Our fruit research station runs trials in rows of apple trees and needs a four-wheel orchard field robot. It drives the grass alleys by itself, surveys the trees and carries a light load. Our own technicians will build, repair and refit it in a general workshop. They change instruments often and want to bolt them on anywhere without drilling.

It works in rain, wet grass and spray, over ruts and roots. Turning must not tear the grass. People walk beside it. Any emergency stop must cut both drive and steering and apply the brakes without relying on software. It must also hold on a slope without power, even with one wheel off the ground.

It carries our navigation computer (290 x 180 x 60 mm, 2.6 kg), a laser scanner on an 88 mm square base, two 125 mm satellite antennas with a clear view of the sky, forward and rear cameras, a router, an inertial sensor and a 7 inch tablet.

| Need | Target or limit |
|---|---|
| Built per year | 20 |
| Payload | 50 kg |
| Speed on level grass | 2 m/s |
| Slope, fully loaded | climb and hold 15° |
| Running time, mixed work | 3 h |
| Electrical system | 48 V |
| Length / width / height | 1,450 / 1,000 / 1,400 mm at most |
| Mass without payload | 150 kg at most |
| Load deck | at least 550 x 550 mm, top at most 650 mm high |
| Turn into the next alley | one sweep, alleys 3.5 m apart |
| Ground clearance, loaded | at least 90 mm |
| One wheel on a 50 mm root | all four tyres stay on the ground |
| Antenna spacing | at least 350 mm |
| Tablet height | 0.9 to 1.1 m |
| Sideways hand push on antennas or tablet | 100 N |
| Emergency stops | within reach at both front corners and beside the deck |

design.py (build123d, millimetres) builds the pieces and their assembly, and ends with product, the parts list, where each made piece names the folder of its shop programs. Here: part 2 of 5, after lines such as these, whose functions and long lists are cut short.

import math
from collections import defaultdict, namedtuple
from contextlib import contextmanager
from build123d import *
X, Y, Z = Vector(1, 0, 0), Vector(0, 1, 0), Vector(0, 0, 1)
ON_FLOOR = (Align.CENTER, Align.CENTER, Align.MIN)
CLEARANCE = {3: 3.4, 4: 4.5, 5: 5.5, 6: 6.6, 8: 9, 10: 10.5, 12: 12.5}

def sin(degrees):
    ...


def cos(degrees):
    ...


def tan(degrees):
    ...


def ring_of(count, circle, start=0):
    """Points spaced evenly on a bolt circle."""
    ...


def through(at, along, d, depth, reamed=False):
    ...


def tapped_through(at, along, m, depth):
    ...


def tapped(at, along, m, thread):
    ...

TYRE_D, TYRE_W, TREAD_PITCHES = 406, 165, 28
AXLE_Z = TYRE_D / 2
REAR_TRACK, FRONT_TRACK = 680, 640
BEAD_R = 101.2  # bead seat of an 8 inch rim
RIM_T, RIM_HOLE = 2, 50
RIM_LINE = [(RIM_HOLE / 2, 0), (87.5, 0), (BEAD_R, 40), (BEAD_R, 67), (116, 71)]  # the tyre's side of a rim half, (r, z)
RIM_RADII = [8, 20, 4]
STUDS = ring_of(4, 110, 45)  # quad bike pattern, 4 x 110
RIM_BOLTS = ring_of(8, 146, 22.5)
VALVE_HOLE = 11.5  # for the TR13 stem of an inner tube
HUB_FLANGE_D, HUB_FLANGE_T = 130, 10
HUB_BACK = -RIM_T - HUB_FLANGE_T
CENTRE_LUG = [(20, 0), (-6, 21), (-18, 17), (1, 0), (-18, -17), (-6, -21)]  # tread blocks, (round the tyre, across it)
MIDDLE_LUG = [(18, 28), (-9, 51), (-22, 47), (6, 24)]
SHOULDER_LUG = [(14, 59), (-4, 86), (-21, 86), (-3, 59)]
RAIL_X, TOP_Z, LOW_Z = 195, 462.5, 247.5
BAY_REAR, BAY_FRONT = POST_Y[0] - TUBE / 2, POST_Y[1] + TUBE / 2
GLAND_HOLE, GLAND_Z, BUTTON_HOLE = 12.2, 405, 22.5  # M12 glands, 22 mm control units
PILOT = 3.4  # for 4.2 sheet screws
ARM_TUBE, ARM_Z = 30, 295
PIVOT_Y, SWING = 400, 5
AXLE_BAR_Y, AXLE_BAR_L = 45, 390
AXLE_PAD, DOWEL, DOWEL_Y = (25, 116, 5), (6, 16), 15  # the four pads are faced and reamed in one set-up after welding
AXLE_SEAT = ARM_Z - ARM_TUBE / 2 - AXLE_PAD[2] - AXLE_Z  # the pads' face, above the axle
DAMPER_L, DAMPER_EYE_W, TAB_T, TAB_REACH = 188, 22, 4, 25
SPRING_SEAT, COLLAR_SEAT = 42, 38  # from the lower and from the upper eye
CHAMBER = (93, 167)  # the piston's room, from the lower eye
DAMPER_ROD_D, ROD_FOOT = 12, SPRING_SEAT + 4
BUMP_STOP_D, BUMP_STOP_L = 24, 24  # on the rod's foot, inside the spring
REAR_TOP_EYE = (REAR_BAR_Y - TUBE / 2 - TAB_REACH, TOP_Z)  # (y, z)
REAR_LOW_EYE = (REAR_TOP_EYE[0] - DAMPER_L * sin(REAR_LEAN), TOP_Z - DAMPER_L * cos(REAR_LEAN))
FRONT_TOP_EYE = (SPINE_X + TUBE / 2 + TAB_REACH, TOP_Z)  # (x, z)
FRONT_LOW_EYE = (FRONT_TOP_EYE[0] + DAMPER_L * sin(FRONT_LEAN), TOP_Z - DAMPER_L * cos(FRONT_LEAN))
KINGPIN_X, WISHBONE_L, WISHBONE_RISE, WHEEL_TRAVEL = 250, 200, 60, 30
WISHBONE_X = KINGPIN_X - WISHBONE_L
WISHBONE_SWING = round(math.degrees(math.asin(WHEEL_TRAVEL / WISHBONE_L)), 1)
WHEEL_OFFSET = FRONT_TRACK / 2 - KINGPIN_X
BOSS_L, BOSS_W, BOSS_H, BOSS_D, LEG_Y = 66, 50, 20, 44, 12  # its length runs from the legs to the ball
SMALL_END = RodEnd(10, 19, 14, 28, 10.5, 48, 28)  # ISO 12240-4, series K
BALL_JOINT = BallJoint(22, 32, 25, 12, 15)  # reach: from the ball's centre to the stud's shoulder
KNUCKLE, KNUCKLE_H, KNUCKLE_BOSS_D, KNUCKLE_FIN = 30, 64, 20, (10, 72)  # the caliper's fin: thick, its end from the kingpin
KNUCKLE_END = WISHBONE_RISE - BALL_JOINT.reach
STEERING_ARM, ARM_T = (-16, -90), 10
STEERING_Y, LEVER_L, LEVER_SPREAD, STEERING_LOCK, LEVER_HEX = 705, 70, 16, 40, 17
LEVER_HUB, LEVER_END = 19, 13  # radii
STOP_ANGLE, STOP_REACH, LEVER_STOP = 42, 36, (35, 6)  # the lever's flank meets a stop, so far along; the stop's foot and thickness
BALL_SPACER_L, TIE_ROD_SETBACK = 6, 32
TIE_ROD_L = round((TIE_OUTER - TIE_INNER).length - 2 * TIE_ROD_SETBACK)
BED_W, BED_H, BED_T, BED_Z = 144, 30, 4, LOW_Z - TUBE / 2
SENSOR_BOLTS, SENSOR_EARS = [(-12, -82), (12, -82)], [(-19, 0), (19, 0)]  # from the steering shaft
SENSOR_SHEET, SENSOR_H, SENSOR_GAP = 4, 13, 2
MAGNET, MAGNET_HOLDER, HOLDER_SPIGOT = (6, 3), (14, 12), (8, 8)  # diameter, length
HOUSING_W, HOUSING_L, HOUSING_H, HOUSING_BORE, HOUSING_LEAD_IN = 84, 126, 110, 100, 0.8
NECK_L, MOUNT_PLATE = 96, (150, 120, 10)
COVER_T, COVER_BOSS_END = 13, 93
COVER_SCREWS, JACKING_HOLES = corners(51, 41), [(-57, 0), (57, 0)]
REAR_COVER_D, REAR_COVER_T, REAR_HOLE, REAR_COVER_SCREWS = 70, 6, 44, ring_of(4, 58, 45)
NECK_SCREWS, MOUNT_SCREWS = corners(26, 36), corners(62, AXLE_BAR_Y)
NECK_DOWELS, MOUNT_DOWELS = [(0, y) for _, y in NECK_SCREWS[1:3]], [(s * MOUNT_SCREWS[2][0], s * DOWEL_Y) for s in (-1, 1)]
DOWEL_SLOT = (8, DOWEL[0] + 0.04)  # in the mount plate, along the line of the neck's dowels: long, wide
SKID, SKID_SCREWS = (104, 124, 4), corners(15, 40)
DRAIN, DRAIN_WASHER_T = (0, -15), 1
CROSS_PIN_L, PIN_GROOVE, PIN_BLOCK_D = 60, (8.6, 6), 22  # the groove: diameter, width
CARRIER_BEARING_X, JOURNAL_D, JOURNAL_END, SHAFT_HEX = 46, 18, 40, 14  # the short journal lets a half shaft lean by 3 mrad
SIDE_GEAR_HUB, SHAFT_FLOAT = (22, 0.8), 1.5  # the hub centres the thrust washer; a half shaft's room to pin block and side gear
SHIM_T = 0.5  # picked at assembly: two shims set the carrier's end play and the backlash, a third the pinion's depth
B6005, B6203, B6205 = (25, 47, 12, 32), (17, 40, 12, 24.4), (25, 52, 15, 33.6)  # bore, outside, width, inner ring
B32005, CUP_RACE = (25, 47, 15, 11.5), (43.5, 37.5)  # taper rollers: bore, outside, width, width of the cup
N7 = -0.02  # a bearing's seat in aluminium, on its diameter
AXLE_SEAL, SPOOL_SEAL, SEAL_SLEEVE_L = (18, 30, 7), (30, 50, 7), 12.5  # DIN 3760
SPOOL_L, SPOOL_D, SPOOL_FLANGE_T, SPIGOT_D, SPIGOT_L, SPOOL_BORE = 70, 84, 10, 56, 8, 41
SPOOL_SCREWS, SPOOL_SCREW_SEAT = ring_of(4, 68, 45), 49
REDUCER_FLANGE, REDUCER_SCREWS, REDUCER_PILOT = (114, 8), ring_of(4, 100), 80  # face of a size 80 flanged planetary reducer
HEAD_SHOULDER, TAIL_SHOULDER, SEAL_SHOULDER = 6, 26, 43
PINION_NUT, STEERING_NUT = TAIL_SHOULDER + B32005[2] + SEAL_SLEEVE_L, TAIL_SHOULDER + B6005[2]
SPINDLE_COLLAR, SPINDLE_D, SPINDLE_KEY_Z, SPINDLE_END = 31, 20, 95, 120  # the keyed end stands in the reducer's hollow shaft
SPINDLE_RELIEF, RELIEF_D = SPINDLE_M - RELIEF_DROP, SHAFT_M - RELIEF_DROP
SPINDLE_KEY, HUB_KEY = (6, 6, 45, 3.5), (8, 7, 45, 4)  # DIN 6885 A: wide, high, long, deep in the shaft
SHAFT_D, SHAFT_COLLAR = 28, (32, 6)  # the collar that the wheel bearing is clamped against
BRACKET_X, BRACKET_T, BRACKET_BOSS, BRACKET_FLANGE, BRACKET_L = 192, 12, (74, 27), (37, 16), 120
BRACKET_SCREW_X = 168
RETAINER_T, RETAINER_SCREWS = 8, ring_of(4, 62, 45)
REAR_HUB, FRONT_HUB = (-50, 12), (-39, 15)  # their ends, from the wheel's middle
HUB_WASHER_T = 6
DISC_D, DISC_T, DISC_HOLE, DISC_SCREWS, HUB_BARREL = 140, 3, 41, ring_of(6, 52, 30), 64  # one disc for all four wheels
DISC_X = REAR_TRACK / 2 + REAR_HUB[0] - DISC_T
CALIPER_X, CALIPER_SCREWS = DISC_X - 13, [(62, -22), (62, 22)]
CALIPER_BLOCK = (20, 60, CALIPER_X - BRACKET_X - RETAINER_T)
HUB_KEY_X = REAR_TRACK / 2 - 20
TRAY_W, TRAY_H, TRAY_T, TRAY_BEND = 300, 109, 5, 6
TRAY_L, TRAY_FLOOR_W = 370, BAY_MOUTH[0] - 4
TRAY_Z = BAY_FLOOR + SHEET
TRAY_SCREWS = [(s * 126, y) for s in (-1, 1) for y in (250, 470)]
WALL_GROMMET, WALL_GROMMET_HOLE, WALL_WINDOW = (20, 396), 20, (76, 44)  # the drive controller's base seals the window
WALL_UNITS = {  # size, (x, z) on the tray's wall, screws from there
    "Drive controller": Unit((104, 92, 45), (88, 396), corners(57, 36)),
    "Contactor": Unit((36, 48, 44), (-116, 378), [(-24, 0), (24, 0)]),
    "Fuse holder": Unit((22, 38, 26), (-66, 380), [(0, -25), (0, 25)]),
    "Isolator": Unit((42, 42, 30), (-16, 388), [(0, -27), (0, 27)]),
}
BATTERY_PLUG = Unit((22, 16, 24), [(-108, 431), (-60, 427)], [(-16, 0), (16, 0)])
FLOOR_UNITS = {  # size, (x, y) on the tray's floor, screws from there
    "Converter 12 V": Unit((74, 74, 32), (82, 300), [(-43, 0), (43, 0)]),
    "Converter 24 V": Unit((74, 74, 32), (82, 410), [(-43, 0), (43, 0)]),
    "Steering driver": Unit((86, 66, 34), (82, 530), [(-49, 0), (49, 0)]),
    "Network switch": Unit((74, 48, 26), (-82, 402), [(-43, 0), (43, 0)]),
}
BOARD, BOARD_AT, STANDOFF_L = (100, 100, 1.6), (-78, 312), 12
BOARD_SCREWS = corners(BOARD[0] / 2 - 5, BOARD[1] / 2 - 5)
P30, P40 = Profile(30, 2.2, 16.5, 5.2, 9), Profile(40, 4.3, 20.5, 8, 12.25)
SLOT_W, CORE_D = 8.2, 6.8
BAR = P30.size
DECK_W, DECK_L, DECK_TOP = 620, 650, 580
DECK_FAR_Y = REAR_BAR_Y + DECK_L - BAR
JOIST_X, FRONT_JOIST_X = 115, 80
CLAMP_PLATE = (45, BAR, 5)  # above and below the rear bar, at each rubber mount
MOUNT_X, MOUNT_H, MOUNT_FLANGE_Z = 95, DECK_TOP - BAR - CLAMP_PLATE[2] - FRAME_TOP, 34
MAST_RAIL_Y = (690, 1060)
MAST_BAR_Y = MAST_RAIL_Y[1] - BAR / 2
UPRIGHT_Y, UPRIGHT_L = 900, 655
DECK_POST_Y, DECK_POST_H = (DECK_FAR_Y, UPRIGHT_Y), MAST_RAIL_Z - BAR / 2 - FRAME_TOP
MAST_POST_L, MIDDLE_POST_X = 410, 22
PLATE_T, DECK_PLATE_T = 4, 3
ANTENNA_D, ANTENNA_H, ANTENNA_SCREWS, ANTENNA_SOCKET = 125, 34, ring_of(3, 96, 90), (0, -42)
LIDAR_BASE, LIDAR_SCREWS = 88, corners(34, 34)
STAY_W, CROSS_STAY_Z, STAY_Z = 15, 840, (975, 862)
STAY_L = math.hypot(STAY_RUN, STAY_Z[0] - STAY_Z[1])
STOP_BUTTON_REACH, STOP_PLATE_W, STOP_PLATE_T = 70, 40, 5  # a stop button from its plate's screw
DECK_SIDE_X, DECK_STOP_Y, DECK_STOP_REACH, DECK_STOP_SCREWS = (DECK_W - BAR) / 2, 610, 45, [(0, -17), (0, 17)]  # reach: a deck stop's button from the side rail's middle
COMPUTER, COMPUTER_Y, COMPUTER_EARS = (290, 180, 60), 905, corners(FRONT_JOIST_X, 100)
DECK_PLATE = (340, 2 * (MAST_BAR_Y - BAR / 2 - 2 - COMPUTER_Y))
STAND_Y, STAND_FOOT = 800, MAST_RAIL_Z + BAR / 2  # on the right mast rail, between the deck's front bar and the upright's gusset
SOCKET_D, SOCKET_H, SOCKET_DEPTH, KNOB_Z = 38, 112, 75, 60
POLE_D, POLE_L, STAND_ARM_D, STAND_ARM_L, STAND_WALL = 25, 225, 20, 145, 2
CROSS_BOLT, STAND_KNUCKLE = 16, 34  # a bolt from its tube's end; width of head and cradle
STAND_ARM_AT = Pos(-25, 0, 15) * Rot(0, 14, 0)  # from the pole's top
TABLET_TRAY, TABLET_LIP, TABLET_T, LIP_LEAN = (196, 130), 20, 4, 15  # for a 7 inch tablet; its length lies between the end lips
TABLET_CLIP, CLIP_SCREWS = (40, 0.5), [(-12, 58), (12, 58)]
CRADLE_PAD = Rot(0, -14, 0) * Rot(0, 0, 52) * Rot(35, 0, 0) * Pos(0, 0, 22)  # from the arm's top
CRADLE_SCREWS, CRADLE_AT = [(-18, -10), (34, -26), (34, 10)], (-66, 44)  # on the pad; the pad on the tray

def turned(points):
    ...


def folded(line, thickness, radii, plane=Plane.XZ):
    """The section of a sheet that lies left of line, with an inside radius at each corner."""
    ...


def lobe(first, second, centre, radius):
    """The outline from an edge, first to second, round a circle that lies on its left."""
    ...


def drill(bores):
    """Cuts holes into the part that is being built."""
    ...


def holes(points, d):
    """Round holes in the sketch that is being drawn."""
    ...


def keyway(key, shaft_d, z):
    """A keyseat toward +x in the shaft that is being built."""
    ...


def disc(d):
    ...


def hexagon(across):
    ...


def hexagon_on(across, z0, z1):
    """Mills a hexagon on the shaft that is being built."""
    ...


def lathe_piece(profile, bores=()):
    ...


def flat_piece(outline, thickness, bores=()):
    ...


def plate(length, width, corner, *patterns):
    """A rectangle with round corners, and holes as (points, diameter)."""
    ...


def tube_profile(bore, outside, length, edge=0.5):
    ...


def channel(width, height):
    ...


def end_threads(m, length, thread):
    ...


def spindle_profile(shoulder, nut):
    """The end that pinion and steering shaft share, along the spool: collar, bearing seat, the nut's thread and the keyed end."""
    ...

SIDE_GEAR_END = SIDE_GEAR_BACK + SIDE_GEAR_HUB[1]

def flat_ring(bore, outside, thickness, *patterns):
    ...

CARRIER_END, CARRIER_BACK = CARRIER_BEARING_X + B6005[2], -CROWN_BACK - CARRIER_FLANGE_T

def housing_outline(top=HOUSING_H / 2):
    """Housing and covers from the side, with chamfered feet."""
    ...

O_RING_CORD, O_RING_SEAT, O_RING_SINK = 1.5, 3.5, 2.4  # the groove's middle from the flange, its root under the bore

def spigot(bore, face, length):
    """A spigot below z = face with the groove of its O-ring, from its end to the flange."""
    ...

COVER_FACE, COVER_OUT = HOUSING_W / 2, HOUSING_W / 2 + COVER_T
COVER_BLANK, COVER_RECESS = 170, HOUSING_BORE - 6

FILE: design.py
SIDE_COVER = [(COVER_RECESS, COVER_FACE - 7), *spigot(HOUSING_BORE, COVER_FACE, 7), (COVER_BLANK, COVER_FACE), (COVER_BLANK, COVER_OUT), (60, COVER_OUT), (60, 63), (44, 63), (44, 69),
              (60, 69), (60, COVER_BOSS_END, 4), (AXLE_SEAL[1], COVER_BOSS_END, 0.5), (AXLE_SEAL[1], COVER_BOSS_END - AXLE_SEAL[2]), (22, COVER_BOSS_END - AXLE_SEAL[2]),
              (22, CARRIER_END + 2), (40, CARRIER_END + 2), (40, CARRIER_END + SHIM_T), (B6005[1], CARRIER_END + SHIM_T),
              (B6005[1], CARRIER_BEARING_X, 0.5), (COVER_RECESS, CARRIER_BEARING_X)]  # the bearing's seat is H7: the cover slides off it to change the shim
SIDE_COVER_BORES = [*(through((*at, COVER_OUT), -Z, CLEARANCE[6], COVER_T) for at in COVER_SCREWS), *(tapped_through((*at, COVER_OUT), -Z, 5, COVER_T) for at in JACKING_HOLES)]
REAR_COVER = [(0, -7), *spigot(REAR_HOLE, 0, 7), (REAR_COVER_D, 0), (REAR_COVER_D, REAR_COVER_T, 1), (0, REAR_COVER_T)]
REAR_COVER_BORES = [through((*at, REAR_COVER_T), -Z, CLEARANCE[5], REAR_COVER_T) for at in REAR_COVER_SCREWS]
MOUNT_PLATE_BORES = [*(tapped_through((*at, MOUNT_PLATE[2]), -Z, 8, MOUNT_PLATE[2]) for at in MOUNT_SCREWS),
                     *(through((*at, MOUNT_PLATE[2]), -Z, DOWEL[0], MOUNT_PLATE[2], reamed=True) for at in (NECK_DOWELS[0], *MOUNT_DOWELS))]
AXLE_PAD_BORES = [through((0, s * y, AXLE_PAD[2]), -Z, d, AXLE_PAD[2], reamed=d == DOWEL[0]) for y, d in ((AXLE_BAR_Y, CLEARANCE[8]), (DOWEL_Y, DOWEL[0])) for s in (-1, 1)]


def make_side_cover():
    """z is the distance from the middle of the axle."""
    with BuildPart() as piece:
        revolve(turned(SIDE_COVER), Axis.Z)
        extrude(housing_outline(), amount=COVER_BOSS_END, dir=Z, mode=Mode.INTERSECT)
        drill(SIDE_COVER_BORES)
    return piece.part


def make_rear_cover():
    return lathe_piece(REAR_COVER, REAR_COVER_BORES)


def mount_plate_blank():
    """The plate as it leaves the laser."""
    return flat_piece(plate(*MOUNT_PLATE[:2], 6, (NECK_SCREWS, CLEARANCE[8]), ([(0, 0)], 24)), MOUNT_PLATE[2])


def make_mount_plate():
    """The housing's rear dowel locates it in a reamed hole; the front one stands in a slot and only keeps it from turning."""
    with BuildPart() as piece:
        add(mount_plate_blank())
        drill(MOUNT_PLATE_BORES)
        with BuildSketch():
            with Locations(NECK_DOWELS[1]):
                SlotOverall(*DOWEL_SLOT, rotation=90)
        extrude(amount=MOUNT_PLATE[2], mode=Mode.SUBTRACT)
    return piece.part


def make_axle_pad():
    """Lies across both axle bars with z = 0; differential and brackets are screwed and dowelled to its other face."""
    with BuildPart() as piece:
        Box(*AXLE_PAD, align=ON_FLOOR)
        drill(AXLE_PAD_BORES)
    return piece.part


def make_skid_plate():
    return flat_piece(plate(*SKID[:2], 6, (SKID_SCREWS, CLEARANCE[5]), ([DRAIN], 22)), SKID[2])


# ---- Spool and steering ----
SPOOL_BACK = SPOOL_L - SPOOL_FLANGE_T
SEAT_6203, SPOOL_SEAT, PILOT_FLOOR = B6203[1] + N7, B32005[1] + N7, SPOOL_L - 3.5
SEAL_TOP = SEAL_SHOULDER + SPOOL_SEAL[2]
SPOOL = [(SPOOL_SEAT, -SPIGOT_L, 0.5), *spigot(SPIGOT_D, 0, SPIGOT_L), (SPOOL_D, 0, 0.5), (SPOOL_D, SPOOL_BACK), (REDUCER_FLANGE[0], SPOOL_BACK, 0.5),
         (REDUCER_FLANGE[0], SPOOL_L, 0.5), (REDUCER_PILOT, SPOOL_L, 0.5), (REDUCER_PILOT, PILOT_FLOOR), (SPOOL_SEAL[1] + 2, PILOT_FLOOR, 0.5), (SPOOL_SEAL[1] + 2, SEAL_TOP + 3),
         (SPOOL_SEAL[1], SEAL_TOP + 1), (SPOOL_SEAL[1], SEAL_SHOULDER), (SPOOL_SEAT, SEAL_SHOULDER, 0.5), (SPOOL_SEAT, TAIL_SHOULDER), (SPOOL_BORE, TAIL_SHOULDER),
         (SPOOL_BORE, HEAD_SHOULDER), (SPOOL_SEAT, HEAD_SHOULDER)]
SPOOL_WELLS = [through((*at, PILOT_FLOOR), -Z, 11, PILOT_FLOOR - SPOOL_SCREW_SEAT) for at in SPOOL_SCREWS]
SPOOL_BORES = [*(through((*at, SPOOL_SCREW_SEAT), -Z, CLEARANCE[6], SPOOL_SCREW_SEAT) for at in SPOOL_SCREWS),
               *(tapped_through((*at, SPOOL_L), -Z, 6, SPOOL_FLANGE_T) for at in REDUCER_SCREWS)]
SPINDLE_SPACER = tube_profile(B6005[0] + 0.1, SPINDLE_COLLAR, TAIL_SHOULDER - HEAD_SHOULDER)  # faced at assembly to preload the taper rollers
BEARING_SPACER = tube_profile(B6203[0] + 0.1, 22, FRONT_HUB[1] - FRONT_HUB[0] - 2 * B6203[2])
LEVER_TOP, STEERING_SHOULDER = AXLE_Z + ARM_T / 2 - BED_Z - BED_T, HEAD_SHOULDER - B6005[2]  # along the steering spool
LEVER_FOOT, STEERING_FOOT = LEVER_TOP - ARM_T, LEVER_TOP - ARM_T - 12
HOLDER_SEAT = STEERING_FOOT + HOLDER_SPIGOT[1] + 1
STEERING_SHAFT = [(0, HOLDER_SEAT), (HOLDER_SPIGOT[0], HOLDER_SEAT), (HOLDER_SPIGOT[0], STEERING_FOOT), (16, STEERING_FOOT, 1), (16, LEVER_FOOT - 1.5), (RELIEF_D, LEVER_FOOT - 1.5),
                  (RELIEF_D, LEVER_FOOT + 1), (19.4, LEVER_FOOT + 1), (19.4, LEVER_TOP), (SPINDLE_COLLAR, LEVER_TOP, 0.5), *spindle_profile(STEERING_SHOULDER, STEERING_NUT)]
HOLDER = [(0, MAGNET[1]), (MAGNET[0] + 0.1, MAGNET[1]), (MAGNET[0] + 0.1, 0), (MAGNET_HOLDER[0], 0, 0.5), (MAGNET_HOLDER[0], MAGNET_HOLDER[1]), (HOLDER_SPIGOT[0] - 0.05, MAGNET_HOLDER[1]),
          (HOLDER_SPIGOT[0] - 0.05, MAGNET_HOLDER[1] + HOLDER_SPIGOT[1], 0.5), (0, MAGNET_HOLDER[1] + HOLDER_SPIGOT[1])]
MAGNET_FACE = STEERING_FOOT - MAGNET_HOLDER[1]
SENSOR_DROP = SENSOR_SHEET + SENSOR_H + SENSOR_GAP - MAGNET_FACE - BED_T  # from the bed's underside to the bracket's
BALL_SPACER = tube_profile(10.2, 14, BALL_SPACER_L, 0.3)
TIE_ROD_HEX, TIE_ROD_BORES = 16, end_threads(SMALL_END.m, TIE_ROD_L, 22)
KNUCKLE_BORES = {s: tapped((0, 0, s * KNUCKLE_END), Z * -s, BALL_JOINT.m, BALL_JOINT.thread + 3) for s in (-1, 1)}
KNUCKLE_FIN_BORES = [through((KNUCKLE / 2, *at), -X, CLEARANCE[8], KNUCKLE_FIN[0]) for at in CALIPER_SCREWS]
KNUCKLE_ARM_BORE = through((*STEERING_ARM, ARM_T / 2), -Z, 10.2, ARM_T)
KNUCKLE_STUB_BORE = through((KNUCKLE / 2, 0, 0), -X, 20, KNUCKLE, reamed=True)
STUB_SEAT, STUB_END = WHEEL_OFFSET + FRONT_HUB[0], WHEEL_OFFSET + FRONT_HUB[1]
STUB_AXLE = [(0, -27), (16, -27, 1), (16, -16), (RELIEF_D, -16), (RELIEF_D, -13), (20.03, -13), (20.03, KNUCKLE / 2), (27, KNUCKLE / 2), (27, STUB_SEAT - 4, 0.5), (23, STUB_SEAT - 4),
             (23, STUB_SEAT, 0.3), (B6203[0] + 0.01, STUB_SEAT), (B6203[0] + 0.01, STUB_END - 2, 0.4), (RELIEF_D, STUB_END - 2), (RELIEF_D, STUB_END + 1),
             (16, STUB_END + 1), (16, STUB_END + 23, 1), (0, STUB_END + 23)]


def make_spool():
    return lathe_piece(SPOOL, [*SPOOL_WELLS, *SPOOL_BORES])


def make_spool_shim():
    return flat_ring(SPIGOT_D + 0.3, SPOOL_D, SHIM_T, (SPOOL_SCREWS, CLEARANCE[6]))


def make_spindle_spacer():
    return lathe_piece(SPINDLE_SPACER)


def make_magnet_holder():
    """Of aluminium: it keeps the sensor's magnet clear of the steel shaft, which would short its field."""
    return lathe_piece(HOLDER)


def make_bearing_spacer():
    return lathe_piece(BEARING_SPACER)


def make_steering_shaft():
    with BuildPart() as piece:
        revolve(turned(STEERING_SHAFT), Axis.Z)
        hexagon_on(LEVER_HEX - 0.04, LEVER_FOOT + 1, LEVER_TOP)
        keyway(SPINDLE_KEY, SPINDLE_D, SPINDLE_KEY_Z)
    return piece.part


def lever_outline():
    with BuildSketch() as outline:
        add(lobe((LEVER_SPREAD + LEVER_END, LEVER_L), (-LEVER_SPREAD - LEVER_END, LEVER_L), (0, 0), LEVER_HUB))
        with Locations((0, LEVER_L)):
            SlotCenterToCenter(2 * LEVER_SPREAD, 2 * LEVER_END)
    return outline.sketch


LEVER_BORES = [through((s * LEVER_SPREAD, LEVER_L, ARM_T), -Z, 10.2, ARM_T) for s in (-1, 1)]


def make_steering_lever():
    with BuildPart() as piece:
        extrude(lever_outline(), amount=ARM_T, dir=Z)
        extrude(hexagon(LEVER_HEX), amount=ARM_T, mode=Mode.SUBTRACT)
        drill(LEVER_BORES)
    return piece.part


LEVER_CORNER = Vector(LEVER_SPREAD + LEVER_END, LEVER_L)
LEVER_FLANK = math.degrees(math.acos(LEVER_HUB / LEVER_CORNER.length)) - LEVER_CORNER.get_angle(X)  # its lean from the lever's axis


def make_steering_stop():
    """Hangs under the bed; the lever's flank meets its edge at x = 0."""
    drop = BED_Z - AXLE_Z + ARM_T / 2 - 1
    with BuildSketch() as outline:
        Polygon((0, 0), (LEVER_STOP[0], 0), (LEVER_STOP[0], 6), (12, drop), (0, drop), align=None)
    return flat_piece(outline.sketch, LEVER_STOP[1])


def make_sensor_bracket():
    """From the steering shaft's axis, at the bracket's underside."""
    line = [(SENSOR_BOLTS[0][1] - 12, SENSOR_DROP - SENSOR_SHEET), (-62, SENSOR_DROP - SENSOR_SHEET), (-62, 0), (16, 0)]
    with BuildPart() as piece:
        extrude(folded(line, SENSOR_SHEET, [SENSOR_SHEET, SENSOR_SHEET], Plane.YZ), amount=27, both=True)
        drill(through((*at, SENSOR_DROP), -Z, CLEARANCE[5], SENSOR_SHEET) for at in SENSOR_BOLTS)
        drill(through((*at, 0), Z, CLEARANCE[4], SENSOR_SHEET) for at in SENSOR_EARS)
    return piece.part


def make_ball_spacer():
    return lathe_piece(BALL_SPACER)


def make_tie_rod():
    with BuildPart() as piece:
        extrude(hexagon(TIE_ROD_HEX), amount=TIE_ROD_L)
        drill(TIE_ROD_BORES)
    return piece.part


def knuckle_post():
    """From above, with the fin that carries the caliper."""
    half, (thick, end) = KNUCKLE / 2, KNUCKLE_FIN
    with BuildSketch() as outline:
        Polygon((-half, -half), (half, -half), (half, end), (half - thick, end), (half - thick, half), (-half, half), align=None)
        fillet(outline.vertices().sort_by_distance((half - thick, half))[0], 9)
        fillet([outline.vertices().sort_by_distance(corner)[0] for corner in ((-half, -half), (half, -half), (-half, half))], 3)
    return outline.sketch


def knuckle_arm():
    return lobe((KNUCKLE / 2, 3 - KNUCKLE / 2), (-KNUCKLE / 2, 3 - KNUCKLE / 2), STEERING_ARM, 13)


def make_knuckle():
    """The same piece on both sides, turned over."""
    with BuildPart() as piece:
        extrude(knuckle_post(), amount=KNUCKLE_H / 2, both=True)
        extrude(knuckle_arm(), amount=ARM_T / 2, both=True)
        Cylinder(KNUCKLE_BOSS_D / 2, 2 * KNUCKLE_END)
        drill([*KNUCKLE_BORES.values(), KNUCKLE_ARM_BORE, KNUCKLE_STUB_BORE, *KNUCKLE_FIN_BORES])
    return piece.part


def make_stub_axle():
    return lathe_piece(STUB_AXLE)


# ---- Half shafts, brackets, brakes and wheels: z runs outward along the axle ----
HEX_ENDS, SHAFT_END = (PIN_BLOCK_D / 2 + SHAFT_FLOAT, SIDE_GEAR_END + SHAFT_FLOAT), REAR_TRACK / 2 + REAR_HUB[1] - 2
WHEEL_SHOULDER = BRACKET_X - B6205[2]
HALF_SHAFT = [(0, HEX_ENDS[0]), (16, HEX_ENDS[0], 0.8), (16, HEX_ENDS[1]), (JOURNAL_D - 0.05, HEX_ENDS[1], 0.5), (JOURNAL_D - 0.05, COVER_BOSS_END + 2), (SHAFT_D, COVER_BOSS_END + 2, 1),
              (SHAFT_D, WHEEL_SHOULDER - SHAFT_COLLAR[1] - 3), (SHAFT_COLLAR[0], WHEEL_SHOULDER - SHAFT_COLLAR[1]), (SHAFT_COLLAR[0], WHEEL_SHOULDER),
              (B6205[0] + 0.01, WHEEL_SHOULDER), (B6205[0] + 0.01, BRACKET_X), (B6205[0] - 0.03, BRACKET_X + 1), (B6205[0] - 0.03, SHAFT_END, 0.5),
              (RELIEF_D, SHAFT_END), (RELIEF_D, SHAFT_END + 3), (16, SHAFT_END + 3), (16, SHAFT_END + 28, 1), (0, SHAFT_END + 28)]
BRACKET_TOP_BORES = [*(tapped_through((s * AXLE_BAR_Y, AXLE_SEAT, BRACKET_SCREW_X - BRACKET_X), -Y, 8, BRACKET_FLANGE[1]) for s in (-1, 1)),
                     *(through((s * DOWEL_Y, AXLE_SEAT, BRACKET_SCREW_X - BRACKET_X), -Y, DOWEL[0], BRACKET_FLANGE[1], reamed=True) for s in (-1, 1))]
BRACKET_FACE_BORES = [tapped((*at, 0), -Z, 5, 11) for at in RETAINER_SCREWS]
BRACKET_HOLE = 45
RETAINER_BORES = [through((*at, RETAINER_T), -Z, CLEARANCE[5], RETAINER_T) for at in RETAINER_SCREWS]
SLEEVE_L = DISC_X + DISC_T - BRACKET_X
HUB_SLEEVE = [(25.2, 0, 0.5), (32, 0, 0.3), (32, 13), (68, 13, 1), (68, 20, 1), (60, 20), (60, 70, 3), (32, 70), (32, SLEEVE_L, 0.3), (25.2, SLEEVE_L, 0.5)]
CALIPER_BLOCK_BORES = [through((0, z, CALIPER_BLOCK[2]), -Z, CLEARANCE[8], CALIPER_BLOCK[2]) for _, z in CALIPER_SCREWS]
STUD_BORES = [through((*at, -RIM_T), -Z, 11, HUB_FLANGE_T) for at in STUDS]
REAR_DISC_BORES, FRONT_DISC_BORES = ([tapped((*at, hub[0]), Z, 5, 11) for at in DISC_SCREWS] for hub in (REAR_HUB, FRONT_HUB))
HUB_KEYWAY_TOP = B6205[0] / 2 + 3.3


def hub_outside(ends):
    return [(HUB_BARREL, ends[0], 0.5), (HUB_BARREL, HUB_BACK), (HUB_FLANGE_D, HUB_BACK, 1), (HUB_FLANGE_D, -RIM_T, 0.5), (RIM_HOLE - 0.3, -RIM_T), (RIM_HOLE - 0.3, ends[1], 1)]


REAR_HUB_PROFILE = [(B6205[0], REAR_HUB[0], 0.5), *hub_outside(REAR_HUB), (B6205[0], REAR_HUB[1], 0.5)]
FRONT_HUB_PROFILE = [(SEAT_6203, FRONT_HUB[0], 0.5), *hub_outside(FRONT_HUB), (SEAT_6203, FRONT_HUB[1], 0.5), (SEAT_6203, FRONT_HUB[1] - B6203[2]), (34, FRONT_HUB[1] - B6203[2]),
                     (34, FRONT_HUB[0] + B6203[2]), (SEAT_6203, FRONT_HUB[0] + B6203[2])]
HUB_WASHER = tube_profile(16.5, 40, HUB_WASHER_T)


def make_half_shaft():
    with BuildPart() as piece:
        revolve(turned(HALF_SHAFT), Axis.Z)
        hexagon_on(SHAFT_HEX - 0.02, *HEX_ENDS)
        keyway(HUB_KEY, B6205[0], HUB_KEY_X)
    return piece.part


def bracket_flange():
    with BuildSketch() as outline:
        with Locations((0, AXLE_SEAT - BRACKET_FLANGE[1] / 2)):
            Rectangle(BRACKET_L, BRACKET_FLANGE[1])
    return outline.sketch


def bracket_web():
    under = AXLE_SEAT - BRACKET_FLANGE[1]
    return lobe((BRACKET_L / 2, under), (-BRACKET_L / 2, under), (0, 0), BRACKET_BOSS[0] / 2)


def bracket_boss():
    return disc(BRACKET_BOSS[0] - 2)


def make_axle_bracket():
    with BuildPart() as piece:
        extrude(bracket_web(), amount=BRACKET_T, dir=-Z)
        extrude(bracket_flange(), amount=BRACKET_FLANGE[0], dir=-Z)
        extrude(bracket_boss(), amount=BRACKET_BOSS[1], dir=-Z)
        drill([through((0, 0, 0), -Z, B6205[1] + N7, B6205[2]), through((0, 0, 0), -Z, BRACKET_HOLE, BRACKET_BOSS[1]), *BRACKET_TOP_BORES, *BRACKET_FACE_BORES])
        chamfer(piece.edges().filter_by(GeomType.CIRCLE).filter_by(lambda edge: abs(edge.radius - B6205[1] / 2) < 0.1).sort_by(Axis.Z)[-1], 0.5)
    return piece.part


def make_bearing_retainer():
    """Holds the bearing in its bracket and carries the caliper."""
    reach, half = CALIPER_SCREWS[1][0] + CALIPER_BLOCK[0] / 2 + 2, CALIPER_BLOCK[1] / 2 + 3
    with BuildSketch() as outline:
        add(lobe((reach, -half), (reach, half), (0, 0), BRACKET_BOSS[0] / 2 + 3))
        holes([(0, 0)], BRACKET_HOLE)
        holes(CALIPER_SCREWS, CLEARANCE[8])
    return flat_piece(outline.sketch, RETAINER_T, RETAINER_BORES)


def make_caliper_block():
    with BuildPart() as piece:
        Box(*CALIPER_BLOCK, align=ON_FLOOR)
        drill(CALIPER_BLOCK_BORES)
    return piece.part


def make_hub_sleeve():
    return lathe_piece(HUB_SLEEVE)


def make_hub_washer():
    return lathe_piece(HUB_WASHER)


def make_rear_hub():
    with BuildPart() as piece:
        revolve(turned(REAR_HUB_PROFILE), Axis.Z)
        Box(HUB_KEYWAY_TOP, HUB_KEY[0], -2 * REAR_HUB[0], align=(Align.MIN, Align.CENTER, Align.CENTER), mode=Mode.SUBTRACT)
        drill([*STUD_BORES, *REAR_DISC_BORES])
    return piece.part


def make_front_hub():
    return lathe_piece(FRONT_HUB_PROFILE, [*STUD_BORES, *FRONT_DISC_BORES])


def make_brake_disc():
    return flat_ring(DISC_HOLE, DISC_D, DISC_T, (DISC_SCREWS, 5.3), (ring_of(6, 84), 18), (ring_of(18, 122), 5))


RIM_CONE = Vector(RIM_LINE[2][0] - RIM_LINE[1][0], 0, RIM_LINE[2][1]).normalized()
VALVE_SEAT = Plane(Vector(RIM_LINE[1][0], 0, 0) + RIM_CONE * 22, z_dir=RIM_CONE.cross(Y)).location
RIM_BORES = [*(through((*at, RIM_T), -Z, 11, RIM_T) for at in STUDS), *(through((*at, RIM_T), -Z, CLEARANCE[6], RIM_T) for at in RIM_BOLTS),
             through((VALVE_SEAT * Pos(0, 0, RIM_T)).position, -Plane(VALVE_SEAT).z_dir, VALVE_HOLE, RIM_T + 1)]


def make_rim_half():
    with BuildPart() as piece:
        revolve(folded(RIM_LINE, RIM_T, RIM_RADII), Axis.Z)
        drill([*RIM_BORES, RIM_BORES[-1]._replace(at=RIM_BORES[-1].at - RIM_BORES[-1].along)])
    return piece.part


# ---- Electrics ----
TRAY_BORES = [
    *(tapped_through((unit.at[0] + x, BAY_REAR, unit.at[1] + z - TRAY_Z), Y, 4, TRAY_T) for unit in WALL_UNITS.values() for x, z in unit.ears),
    *(tapped_through((at[0] + x, BAY_REAR, at[1] + z - TRAY_Z), Y, 4, TRAY_T) for at in BATTERY_PLUG.at for x, z in BATTERY_PLUG.ears),
    *(tapped_through((unit.at[0] + x, unit.at[1] + y, TRAY_T), -Z, 4, TRAY_T) for unit in FLOOR_UNITS.values() for x, y in unit.ears),
    *(through((BOARD_AT[0] + x, BOARD_AT[1] + y, TRAY_T), -Z, 4.2, TRAY_T) for x, y in BOARD_SCREWS),
]


def tray_blank():
    """The tray as it leaves the brake."""
    with BuildPart() as piece:
        extrude(folded([(BAY_REAR, TRAY_H), (BAY_REAR, 0), (BAY_REAR + TRAY_L, 0)], TRAY_T, [TRAY_BEND], Plane.YZ), amount=TRAY_FLOOR_W / 2, both=True)
        with Locations((0, BAY_REAR, TRAY_H)):  # the wall is wider than the floor: its rim presses the gasket
            Box(TRAY_W, TRAY_T, TRAY_H - TRAY_BEND - 2 * TRAY_T, align=(Align.CENTER, Align.MIN, Align.MAX))
        drill(through((*at, 0), Z, CLEARANCE[5], TRAY_T) for at in TRAY_SCREWS)
        with BuildSketch(Plane((0, BAY_REAR, -TRAY_Z), X, -Y)):
            with Locations(WALL_UNITS["Drive controller"].at):
                RectangleRounded(*WALL_WINDOW, 8)
            with Locations(WALL_GROMMET):
                Circle(WALL_GROMMET_HOLE / 2)
        extrude(amount=-TRAY_T, mode=Mode.SUBTRACT)
    return piece.part


def make_electrical_tray():
    with BuildPart() as piece:
        add(tray_blank())
        drill(TRAY_BORES)
    return piece.part


def make_controller_board():
    return flat_piece(plate(*BOARD[:2], 3, (BOARD_SCREWS, 3.2)), BOARD[2])


# ---- Slotted profiles: along x, about their middle ----
Rail = namedtuple("Rail", "profile length bores", defaults=((),))


def profile_outline(profile):
    half, slot, chamber = profile.size / 2, SLOT_W / 2, profile.chamber / 2
    floor = chamber - (profile.slot_floor - profile.chamber_floor)
    side = [(half - 1.2, half), (slot, half), (slot, half - profile.lip), (chamber, half - profile.lip), (chamber, half - profile.chamber_floor), (floor, half - profile.slot_floor)]
    face = side + [(-u, v) for u, v in side[::-1]]
    return [(u * cos(turn) - v * sin(turn), u * sin(turn) + v * cos(turn)) for turn in range(0, 360, 90) for u, v in face]


def cross_holes(places, along):
    return [through(Vector(x, 0, 0) - along * BAR / 2, along, CLEARANCE[8], BAR) for x in places]


def tapped_ends(length, ends=(-1, 1)):
    return [tapped_through((s * length / 2, 0, 0), X * -s, 8, 24) for s in ends]


MAST_RAIL_MIDDLE = sum(MAST_RAIL_Y) / 2
JOIST_L, FRONT_JOIST_L = DECK_L - 2 * BAR, MAST_BAR_Y - DECK_FAR_Y - BAR
LEFT_DECK_SIDE = Rail(P30, DECK_L)
RIGHT_DECK_SIDE = Rail(P30, DECK_L, tapped_ends(DECK_L, [-1]))
DECK_REAR_BAR = Rail(P30, DECK_W - 2 * BAR, [*cross_holes((-JOIST_X, JOIST_X), Y), *cross_holes((-MOUNT_X, MOUNT_X), Z)])
DECK_FRONT_BAR = Rail(P30, DECK_W - 2 * BAR, [*cross_holes((-JOIST_X, -FRONT_JOIST_X, FRONT_JOIST_X, JOIST_X), Y), *cross_holes((-RAIL_X, RAIL_X), Z)])
JOIST = Rail(P30, JOIST_L, tapped_ends(JOIST_L))
FRONT_JOIST = Rail(P30, FRONT_JOIST_L, tapped_ends(FRONT_JOIST_L))
MAST_RAIL = Rail(P30, MAST_RAIL_Y[1] - MAST_RAIL_Y[0], cross_holes([y - MAST_RAIL_MIDDLE for y in (*DECK_POST_Y, STAND_Y, MAST_BAR_Y)], Z))
MAST_BAR = Rail(P30, 2 * RAIL_X + BAR, [*cross_holes((-FRONT_JOIST_X, FRONT_JOIST_X), Y), *cross_holes((-RAIL_X, -MIDDLE_POST_X, MIDDLE_POST_X, RAIL_X), Z)])
DECK_POST = Rail(P30, DECK_POST_H, [tapped_through((-DECK_POST_H / 2, 0, 0), X, 8, DECK_POST_H)])
UPRIGHT = Rail(P40, UPRIGHT_L, tapped_ends(UPRIGHT_L))
CORNER_POST = MIDDLE_POST = Rail(P30, MAST_POST_L, tapped_ends(MAST_POST_L))


def slotted_rail(rail):
    with BuildPart() as piece:
        with BuildSketch(Plane.YZ):
            Polygon(*profile_outline(rail.profile), align=None)
            Circle(CORE_D / 2, mode=Mode.SUBTRACT)
        extrude(amount=rail.length / 2, both=True)
        drill(rail.bores)
    return piece.part


def make_left_deck_side():
    return slotted_rail(LEFT_DECK_SIDE)


def make_right_deck_side():
    return slotted_rail(RIGHT_DECK_SIDE)


def make_deck_rear_bar():
    return slotted_rail(DECK_REAR_BAR)


def make_deck_front_bar():
    return slotted_rail(DECK_FRONT_BAR)


def make_joist():
    return slotted_rail(JOIST)


def make_front_joist():
    return slotted_rail(FRONT_JOIST)


def make_mast_rail():
    return slotted_rail(MAST_RAIL)


def make_mast_bar():
    return slotted_rail(MAST_BAR)


def make_deck_post():
    return slotted_rail(DECK_POST)


def make_upright():
    return slotted_rail(UPRIGHT)


def make_corner_post():
    return slotted_rail(CORNER_POST)


def make_middle_post():
    return slotted_rail(MIDDLE_POST)


MAST_FOOT_BORES = [through((0, 0, DECK_POST_H), -Z, CLEARANCE[8], DECK_POST_H)]

def make_mast_foot():
    with BuildPart() as piece:
        Box(BAR, BAR, DECK_POST_H, align=ON_FLOOR)
        drill(MAST_FOOT_BORES)
    return piece.part


def make_clamp_plate():
    return flat_piece(plate(*CLAMP_PLATE[:2], 3, ([(0, 0)], CLEARANCE[8])), CLAMP_PLATE[2])


def make_stop_plate():
    """From its screw; the button stands toward +x."""
    with BuildSketch() as outline:
        add(lobe((-BAR / 2, STOP_PLATE_W / 2), (-BAR / 2, -STOP_PLATE_W / 2), (STOP_BUTTON_REACH, 0), STOP_PLATE_W / 2))
        holes([(0, 0)], CLEARANCE[8])
        holes([(STOP_BUTTON_REACH, 0)], BUTTON_HOLE)
    return flat_piece(outline.sketch, STOP_PLATE_T)


def make_deck_stop_plate():
    """Lies under a deck side rail, from the rail's middle; the button stands toward +x."""
    with BuildSketch() as outline:
        add(lobe((-BAR / 2, 30), (-BAR / 2, -30), (DECK_STOP_REACH, 0), STOP_PLATE_W / 2))
        holes(DECK_STOP_SCREWS, CLEARANCE[6])
        holes([(DECK_STOP_REACH, 0)], BUTTON_HOLE)
    return flat_piece(outline.sketch, PLATE_T)


def make_deck_plate():
    return flat_piece(plate(*DECK_PLATE, 6, (COMPUTER_EARS, CLEARANCE[6])), DECK_PLATE_T)


def make_antenna_plate():
    with BuildSketch() as outline:
        Circle(ANTENNA_D / 2)
        holes([(0, 0)], CLEARANCE[8])
        holes(ANTENNA_SCREWS, CLEARANCE[4])
        holes([ANTENNA_SOCKET], 18)
    return flat_piece(outline.sketch, PLATE_T)


def make_lidar_plate():
    return flat_piece(plate(LIDAR_BASE, LIDAR_BASE, 6, (LIDAR_SCREWS, CLEARANCE[4]), ([(-MIDDLE_POST_X, 0), (MIDDLE_POST_X, 0)], CLEARANCE[8])), PLATE_T)


def stay(length):
    with BuildSketch() as outline:
        SlotCenterToCenter(length + 6, STAY_W)
        holes([(-length / 2, 0), (length / 2, 0)], CLEARANCE[6])
    return flat_piece(outline.sketch, PLATE_T)


def make_cross_stay():
    return stay(2 * RAIL_X)


def make_diagonal_stay():
    return stay(STAY_L)


# ---- Tablet stand ----
STAND_SOCKET = [(0, 0), (SOCKET_D, 0, 0.5), (SOCKET_D, 78, 2), (33, 78), (33, SOCKET_H, 1), (POLE_D + 0.4, SOCKET_H, 0.5), (POLE_D + 0.4, SOCKET_H - SOCKET_DEPTH), (0, SOCKET_H - SOCKET_DEPTH)]
SOCKET_FOOT_BORE = tapped((0, 0, 0), Z, 8, 20)
SOCKET_KNOB_BORE = tapped_through((SOCKET_D / 2, 0, KNOB_Z), -X, 8, 9)
POLE_BORES = [through((0, -POLE_D / 2, POLE_L - CROSS_BOLT), Y, CLEARANCE[6], POLE_D)]
TABLET_TRAY_BORES = [tapped_through((*at, TABLET_T), -Z, 4, TABLET_T) for at in CLIP_SCREWS]
STAND_ARM_BORES = [through((0, -STAND_ARM_D / 2, z), Y, CLEARANCE[6], STAND_ARM_D) for z in (CROSS_BOLT, STAND_ARM_L - CROSS_BOLT)]


def make_stand_socket():
    return lathe_piece(STAND_SOCKET, [SOCKET_FOOT_BORE, SOCKET_KNOB_BORE])


def round_tube(d, length, bores):
    with BuildPart() as piece:
        Cylinder(d / 2, length, align=ON_FLOOR)
        Cylinder(d / 2 - STAND_WALL, length, align=ON_FLOOR, mode=Mode.SUBTRACT)
        drill(bores)
    return piece.part


def make_stand_pole():
    return round_tube(POLE_D, POLE_L, POLE_BORES)


def make_stand_arm():
    return round_tube(STAND_ARM_D, STAND_ARM_L, STAND_ARM_BORES)


def make_stand_head():
    """From the pole's top."""
    arm = Plane(STAND_ARM_AT)
    with BuildPart() as piece:
        with BuildSketch(Plane.XZ) as body:
            Polygon((-17, -42), (17, -42), (17, -14), (32, -6), (32, 14), (-64, 14), (-64, -2), align=None)
            fillet(body.vertices(), 4)
        extrude(amount=STAND_KNUCKLE / 2, both=True)
        with BuildSketch(arm.offset(-12)):
            RectangleRounded(32, STAND_KNUCKLE, 7)
        extrude(amount=52)
        drill([through((0, 0, 0), -Z, POLE_D + 0.4, 45), through(arm.origin, arm.z_dir, STAND_ARM_D + 0.4, 45)])
        drill(through(at - Y * STAND_KNUCKLE / 2, Y, CLEARANCE[6], STAND_KNUCKLE) for at in (Z * -CROSS_BOLT, arm.origin + arm.z_dir * CROSS_BOLT))
    return piece.part


def make_tray_cradle():
    """From the arm's top."""
    pad = Plane(CRADLE_PAD)
    with BuildPart() as piece:
        with BuildSketch(Plane.XY.offset(-36)):
            RectangleRounded(32, STAND_KNUCKLE, 7)
        extrude(amount=75)
        split(bisect_by=pad.offset(-5), keep=Keep.BOTTOM)
        with BuildSketch(pad):
            with Locations((9, -8)):
                RectangleRounded(70, 56, 8)
        extrude(amount=-13)
        drill([through((0, 0, 0), -Z, STAND_ARM_D + 0.4, 40), through((0, -STAND_KNUCKLE / 2, -CROSS_BOLT), Y, CLEARANCE[6], STAND_KNUCKLE)])
        drill(through(pad.from_local_coords(at), -pad.z_dir, PILOT - 0.2, 11) for at in CRADLE_SCREWS)
    return piece.part


def make_tablet_tray():
    """Lips hold the tablet at both ends and, leaning in, at its lower edge."""
    half, width, relief = TABLET_TRAY[0] / 2 + TABLET_T, TABLET_TRAY[1], 3 * TABLET_T
    with BuildPart() as piece:
        lower_lip = [(TABLET_LIP * tan(LIP_LEAN) - width / 2, TABLET_LIP), (-width / 2, 0), (width / 2, 0)]
        extrude(folded(lower_lip, TABLET_T, [TABLET_T], Plane.YZ), amount=half - relief, both=True)
        extrude(folded(channel(2 * half, TABLET_LIP), TABLET_T, [TABLET_T, TABLET_T]), amount=width / 2 - relief - TABLET_T, both=True)
        with BuildSketch():
            with Locations((30, -6)):
                with GridLocations(40, 50, 3, 2):
                    SlotOverall(20, 8)
        extrude(amount=TABLET_T, mode=Mode.SUBTRACT)
        drill(through((CRADLE_AT[0] + x, CRADLE_AT[1] + y, 0), Z, CLEARANCE[4], TABLET_T) for x, y in CRADLE_SCREWS)
        drill(TABLET_TRAY_BORES)
    return piece.part


def make_tablet_clip():
    """Reaches round the tray's upper edge, from its own underside. A tablet 9 thick lifts its end by 2, and is pressed down and into the lower lip with 30 N."""
    width, thick = TABLET_CLIP
    with BuildPart() as piece:
        extrude(folded([(50, 0), (71, 0), (71, 11), (32, 18)], thick, [4 * thick, 4 * thick], Plane.YZ), amount=width / 2, both=True)
        drill(through((*at, 0), Z, CLEARANCE[4], thick) for at in CLIP_SCREWS)
    return piece.part


# ---- Bought: wheels, bearings, dampers ----
def both_sides(half):
    """The section of a ring from the (r, z) of its upper half."""
    with BuildSketch(Plane.XZ) as section:
        Polygon(*half, *((r, -z) for r, z in half[::-1]), align=None)
    return section.sketch


def make_tyre():
    top, side = TYRE_D / 2, TYRE_W / 2
    with BuildPart() as tread:
        revolve(both_sides([(top, 10), (top - 4, 34), (top - 14, 55), (top - 28, 71), (top - 43, side - 2), (top - 58, side),
                            (top - 58, side - 6), (top - 42, 67), (top - 14, 25)]), Axis.Z)
    with BuildPart() as blocks:
        with BuildSketch(Plane.YZ.offset(top - 52)):
            Polygon(*CENTRE_LUG, align=None)
            for lug in (MIDDLE_LUG, SHOULDER_LUG):
                Polygon(*lug, align=None)
                Polygon(*((along, -across) for along, across in lug[::-1]), align=None)
        extrude(amount=56, dir=X)
        add(tread.part, mode=Mode.INTERSECT)
    with BuildPart() as piece:
        revolve(both_sides([(top - 9, 10), (top - 13, 34), (top - 23, 55), (top - 40, 71), (146, side - 3), (136, side - 3.5), (126, 76), (116.3, 70.8), (104, 67.4), (BEAD_R - 2, 63),
                            (BEAD_R - 2, 52), (112, 54), (140, 73), (163, 60), (185, 25)]), Axis.Z)
        add([blocks.part.rotate(Axis.Z, 360 * k / TREAD_PITCHES, transform=True) for k in range(TREAD_PITCHES)])
    return piece.part


def make_valve():
    return lathe_piece([(0, -3), (14, -3), (14, -0.3), (VALVE_HOLE, -0.3), (VALVE_HOLE, RIM_T + 0.3), (14, RIM_T + 0.3), (8, 18), (8, 22), (9.5, 22), (9.5, 32, 1), (0, 32)])


def make_wheel_stud():
    # The knurl is 11.3 over its teeth, and cuts into the hub; drawn smooth
    return lathe_piece([(0, -4), (16, -4, 0.5), (16, 0), (11.04, 0), (11.04, HUB_FLANGE_T - 1), (10, HUB_FLANGE_T - 0.5), (10, 28, 0.6), (0, 28)])


def make_inner_ring(bearing):
    bore, _, width, ring = bearing
    return lathe_piece([(bore, 0, 0.3), (ring, 0), (ring, width), (bore, width, 0.3)])


def make_outer_ring(bearing):
    _, outside, width, ring = bearing
    return lathe_piece([(ring + 0.5, 0), (outside, 0, 0.3), (outside, width, 0.3), (ring + 0.5, width)])


def make_bearing_cone():
    """With its rollers, from its wide face."""
    bore, _, width, cup = B32005
    return lathe_piece([(bore, 0, 0.6), (37, 0), (37, 2), (CUP_RACE[0] - 0.06, width - cup), (CUP_RACE[1] - 0.06, width), (bore, width, 0.6)])


def make_bearing_cup():
    _, outside, width, cup = B32005
    return lathe_piece([(CUP_RACE[0], width - cup), (outside, width - cup, 0.3), (outside, width, 0.6), (CUP_RACE[1], width)])


def make_seal_sleeve():
    return lathe_piece(tube_profile(B32005[0] + 0.04, SPOOL_SEAL[0], SEAL_SLEEVE_L, 0.3))


def make_dowel():
    return lathe_piece([(0, 0), (DOWEL[0], 0, 0.6), (*DOWEL, 0.6), (0, DOWEL[1])])


def make_lip_seal(size):
    # Its rubber coat is 0.2 over the bore; drawn as fitted
    shaft, outside, width = size
    return lathe_piece([(shaft - 0.4, 1.5), (shaft + 3, 0), (outside, 0, 0.4), (outside, width, 0.4), (shaft + 1, width), (shaft + 1, 3.5)])


def make_o_ring(bore):
    with BuildPart() as piece:
        Torus((bore + O_RING_CORD) / 2, O_RING_CORD / 2)
    return piece.part


def make_key(key):
    width, height, length, _ = key
    with BuildPart() as piece:
        with BuildSketch(Plane.YZ):
            SlotOverall(length, width, rotation=90)
        extrude(amount=height)
    return piece.part


def damper_eye():
    with BuildSketch(Plane.YZ) as eye:
        Circle(11)
        holes([(0, 0)], 10.1)
    return eye.sketch


def strokes(pivot, low, top, swing):
    """How far a damper shortens and lengthens while its lower eye swings both ways about the pivot."""
    lengths = [(Vector(pivot) + (Vector(low) - Vector(pivot)).rotate(Axis.Z, angle) - Vector(top)).length for angle in (-swing, swing)]
    return DAMPER_L - min(lengths), max(lengths) - DAMPER_L


REAR_STROKES = strokes((PIVOT_Y, ARM_Z), REAR_LOW_EYE, REAR_TOP_EYE, SWING)
FRONT_STROKES = strokes((WISHBONE_X, AXLE_Z + WISHBONE_RISE), FRONT_LOW_EYE, FRONT_TOP_EYE, WISHBONE_SWING)


def make_damper_body():
    """From the upper eye."""
    low, high = (z - DAMPER_L for z in CHAMBER)
    with BuildPart() as piece:
        revolve(turned([(12.1, low - 8), (26, low - 8, 1), (26, -62), (32, -62), (32, -16, 1), (16, -16), (16, -7), (0, -7), (0, high), (22, high), (22, low), (12.1, low)]), Axis.Z)
        extrude(damper_eye(), amount=DAMPER_EYE_W / 2, both=True)
    return piece.part


def make_damper_rod(stroke):
    """From the lower eye. The piston with its stop spacers ends the travel both ways."""
    low, high = CHAMBER[0] + stroke[1], CHAMBER[1] - stroke[0]
    with BuildPart() as piece:
        revolve(turned([(0, 7), (16, 7), (16, SPRING_SEAT - 14), (44, SPRING_SEAT - 3), (44, SPRING_SEAT), (32, SPRING_SEAT), (32, ROD_FOOT, 1), (DAMPER_ROD_D, ROD_FOOT),
                        (DAMPER_ROD_D, low), (21.9, low), (21.9, high), (0, high)]), Axis.Z)
        extrude(damper_eye(), amount=DAMPER_EYE_W / 2, both=True)
    return piece.part


def make_bump_stop():
    """The damper's body squeezes it before the piston reaches the end of its room."""
    return lathe_piece(tube_profile(DAMPER_ROD_D, BUMP_STOP_D, BUMP_STOP_L))


def make_spring_collar():
    with BuildPart() as piece:
        revolve(turned([(32, 0), (48, 0, 0.5), (48, 7, 0.5), (32, 7)]), Axis.Z)
        drill(through((*at, 0), Z, 5, 7) for at in ring_of(6, 48))
    return piece.part


def make_rod_end(end):
    """The bolt's axis is z, the shank points to +x."""
    with BuildPart() as piece:
        Cylinder(end.head / 2, end.head_w)
        with BuildSketch(Plane.YZ.offset(end.ball / 2)):
            Circle(end.m / 2 - 0.5)
        extrude(amount=end.length - end.thread - end.ball / 2)
        with BuildSketch(Plane.YZ.offset(end.length - end.thread)):
            Circle(end.m / 2)
        extrude(amount=end.thread)
        Sphere(end.ball / 2 + 0.08, mode=Mode.SUBTRACT)
    return piece.part


def make_rod_end_ball(end):
    with BuildPart() as piece:
        Sphere(end.ball / 2)
        Cylinder(end.ball, end.ball_w, mode=Mode.INTERSECT)
        Cylinder(end.m / 2 + 0.03, end.ball_w, mode=Mode.SUBTRACT)
    return piece.part


CIRCLIP_Z, CIRCLIP_T, CIRCLIP_GROOVE = BOSS_H / 2 + 0.1, 1.5, 30.3  # DIN 471, 32


def make_ball_joint():
    """About the ball's centre, the stud toward -z. The flange carries the wheel's load into the boss."""
    # The boot is drawn clear of the stud
    d, flange, groove = BALL_JOINT.housing + 0.04, -BOSS_H / 2, CIRCLIP_Z + CIRCLIP_T + 0.1
    with BuildPart() as piece:
        revolve(turned([(0, 0), (17, 0), (18, -16.5), (24, -16.5), (32, flange - 2), (37, flange - 2), (37, flange), (d, flange), (d, CIRCLIP_Z),
                        (CIRCLIP_GROOVE, CIRCLIP_Z), (CIRCLIP_GROOVE, groove), (d - 0.2, groove), (d - 0.2, 14, 0.8), (0, 14)]), Axis.Z)
        Sphere(BALL_JOINT.ball / 2 + 0.05, mode=Mode.SUBTRACT)
    return piece.part


def make_ball_stud():
    ball, _, reach, m, length = BALL_JOINT
    with BuildPart() as piece:
        Sphere(ball / 2)
        revolve(turned([*shank(m, reach + length), (0, 0)]), Axis.Z)
        with BuildSketch(Plane.XY.offset(-reach)):
            add(hexagon(SPANNERS[m]))
        extrude(amount=6)
    return piece.part


def make_circlip():
    with BuildPart() as piece:
        with BuildSketch():
            with Locations((-1, 0)):
                Circle(18)
            with Locations((17, 0)):
                RectangleRounded(7, 12, 2)
            holes([(0, 0)], CIRCLIP_GROOVE)
            holes([(17.8, -3.6), (17.8, 3.6)], 2.5)
            Rectangle(44, 2, align=(Align.MIN, Align.CENTER), mode=Mode.SUBTRACT)
        extrude(amount=CIRCLIP_T)
    return piece.part


def make_caliper():
    """From the axle, at its mounting face."""
    with BuildPart() as piece:
        with BuildSketch():
            with Locations((72, 0)):
                RectangleRounded(40, 64, 8)
            Circle(90, mode=Mode.INTERSECT)
        extrude(amount=29)
        with Locations((0, 0, DISC_X - CALIPER_X - 0.3)):
            Cylinder(DISC_D / 2 + 2, DISC_T + 0.6, align=ON_FLOOR, mode=Mode.SUBTRACT)
        with Locations((81, 0, -8)):
            Cylinder(4, 8, align=ON_FLOOR)
        drill(through((*at, 0), Z, 8, 11) for at in CALIPER_SCREWS)
    return piece.part


# ---- Bought: motors and reducers, along z from their mounting faces. ----
def make_reducer(servo):
    length, (flange, thick) = servo.reducer, REDUCER_FLANGE
    with BuildPart() as piece:
        revolve(turned([(30.1, -3), (REDUCER_PILOT - 0.04, -3, 0.5), (REDUCER_PILOT - 0.04, 0), (flange, 0, 1), (flange, thick, 1), (80, thick), (80, length - 34, 1),
                        (servo.flange - 4, length - 34), (servo.flange - 4, length - 1), (30.1, length - 1)]), Axis.Z)
        with BuildSketch(Plane.XY.offset(length - 22)):
            RectangleRounded(servo.flange, servo.flange, 6)
        extrude(amount=22)
        drill([through((0, 0, 10), Z, 40.1, length - 15.9), through((0, 0, 10), Z, 28, length), through((0, 0, length), -Z, servo.spigot, 4)])
        drill([*(through((*at, 0), Z, CLEARANCE[6], thick) for at in REDUCER_SCREWS), *(through((*at, length), -Z, servo.m, 14) for at in ring_of(4, servo.circle, 45))])
    return piece.part


def make_reducer_output(servo):
    """A hollow shaft with a keyway to DIN 6885."""
    floor, top = SPINDLE_END - SPOOL_L + 2, servo.reducer - 40
    with BuildPart() as piece:
        revolve(turned([(SPINDLE_D, -3, 0.5), (30, -3), (30, 10.1), (40, 10.1), (40, top), (0, top), (0, floor), (SPINDLE_D, floor)]), Axis.Z)
        with Locations((0, 0, -3)):
            Box(SPINDLE_D / 2 + 2.8, SPINDLE_KEY[0], floor + 3, align=(Align.MIN, Align.CENTER, Align.MIN), mode=Mode.SUBTRACT)
    return piece.part


def make_reducer_input(servo):
    length, floor = servo.reducer, servo.reducer - servo.stub - 2
    with BuildPart() as piece:
        revolve(turned([(0, length - 39.5), (40, length - 39.5), (40, length - 6), (servo.shaft, length - 6, 0.5), (servo.shaft, floor), (0, floor)]), Axis.Z)
        with Locations((0, 0, floor)):
            Box((servo.shaft + servo.key) / 2 - 0.2, servo.key + 0.03, servo.stub, align=(Align.MIN, Align.CENTER, Align.MIN), mode=Mode.SUBTRACT)
    return piece.part


def motor_plugs(servo):
    """Sockets for power, signals and brake, on the side toward +x."""
    plugs = [(servo.flange / 2, e * (servo.flange // 6), servo.length - 24) for e in (-1, 1)]
    return plugs + [(servo.flange / 2, 0, servo.length - 54)] * servo.braked


def make_motor(servo):
    side, length = servo.flange, servo.length
    with BuildPart() as piece:
        with BuildSketch():
            RectangleRounded(side, side, 6)
        extrude(amount=8)
        with BuildSketch(Plane.XY.offset(8)) as stator:
            Rectangle(side, side)
            chamfer(stator.vertices(), side - (servo.circle / 2 - 6) * math.sqrt(2))
        extrude(amount=length - 8)
        chamfer(piece.edges().group_by(Axis.Z)[-1], 2)
        with Locations((0, 0, -3)):
            Cylinder(servo.spigot / 2 - 0.02, 3, align=ON_FLOOR)
        with Locations(*(Plane(at, z_dir=X) for at in motor_plugs(servo))):
            Cylinder(9, 28)
        drill([through((0, 0, -3), Z, servo.shaft + 0.1, 15), through((0, 0, 12), Z, side / 2 + 0.6, length * 0.55), *(through((*at, 0), Z, CLEARANCE[servo.m], 8) for at in ring_of(4, servo.circle, 45))])
    return piece.part


def make_rotor(servo):
    top = 12 + servo.length * 0.55 - 0.1
    with BuildPart() as piece:
        revolve(turned([(0, -servo.stub), (servo.shaft, -servo.stub, 0.5), (servo.shaft, 12.1), (servo.flange / 2, 12.1), (servo.flange / 2, top), (0, top)]), Axis.Z)
        with BuildSketch(Plane.YZ):
            with Locations((0, -1 - servo.stub / 2)):
                SlotOverall(servo.stub - 10, servo.key, rotation=90)
        extrude(amount=(servo.shaft + servo.key) / 2 - 0.5)
    return piece.part


def make_angle_sensor():
    with BuildPart() as piece:
        with BuildSketch():
            SlotCenterToCenter(2 * SENSOR_EARS[1][0], 12)
        extrude(amount=8)
        Cylinder(13, SENSOR_H, align=ON_FLOOR)
        drill(through((*at, 0), Z, 4, 8) for at in SENSOR_EARS)
    return piece.part


def make_magnet():
    return lathe_piece([(0, 0), (MAGNET[0], 0, 0.15), (*MAGNET, 0.15), (0, MAGNET[1])])


def make_breather():
    return lathe_piece([(0, -10), (8, -10, 0.6), (8, 0), (13, 0), (13, 14), (16, 14), (16, 22, 2), (0, 22)])
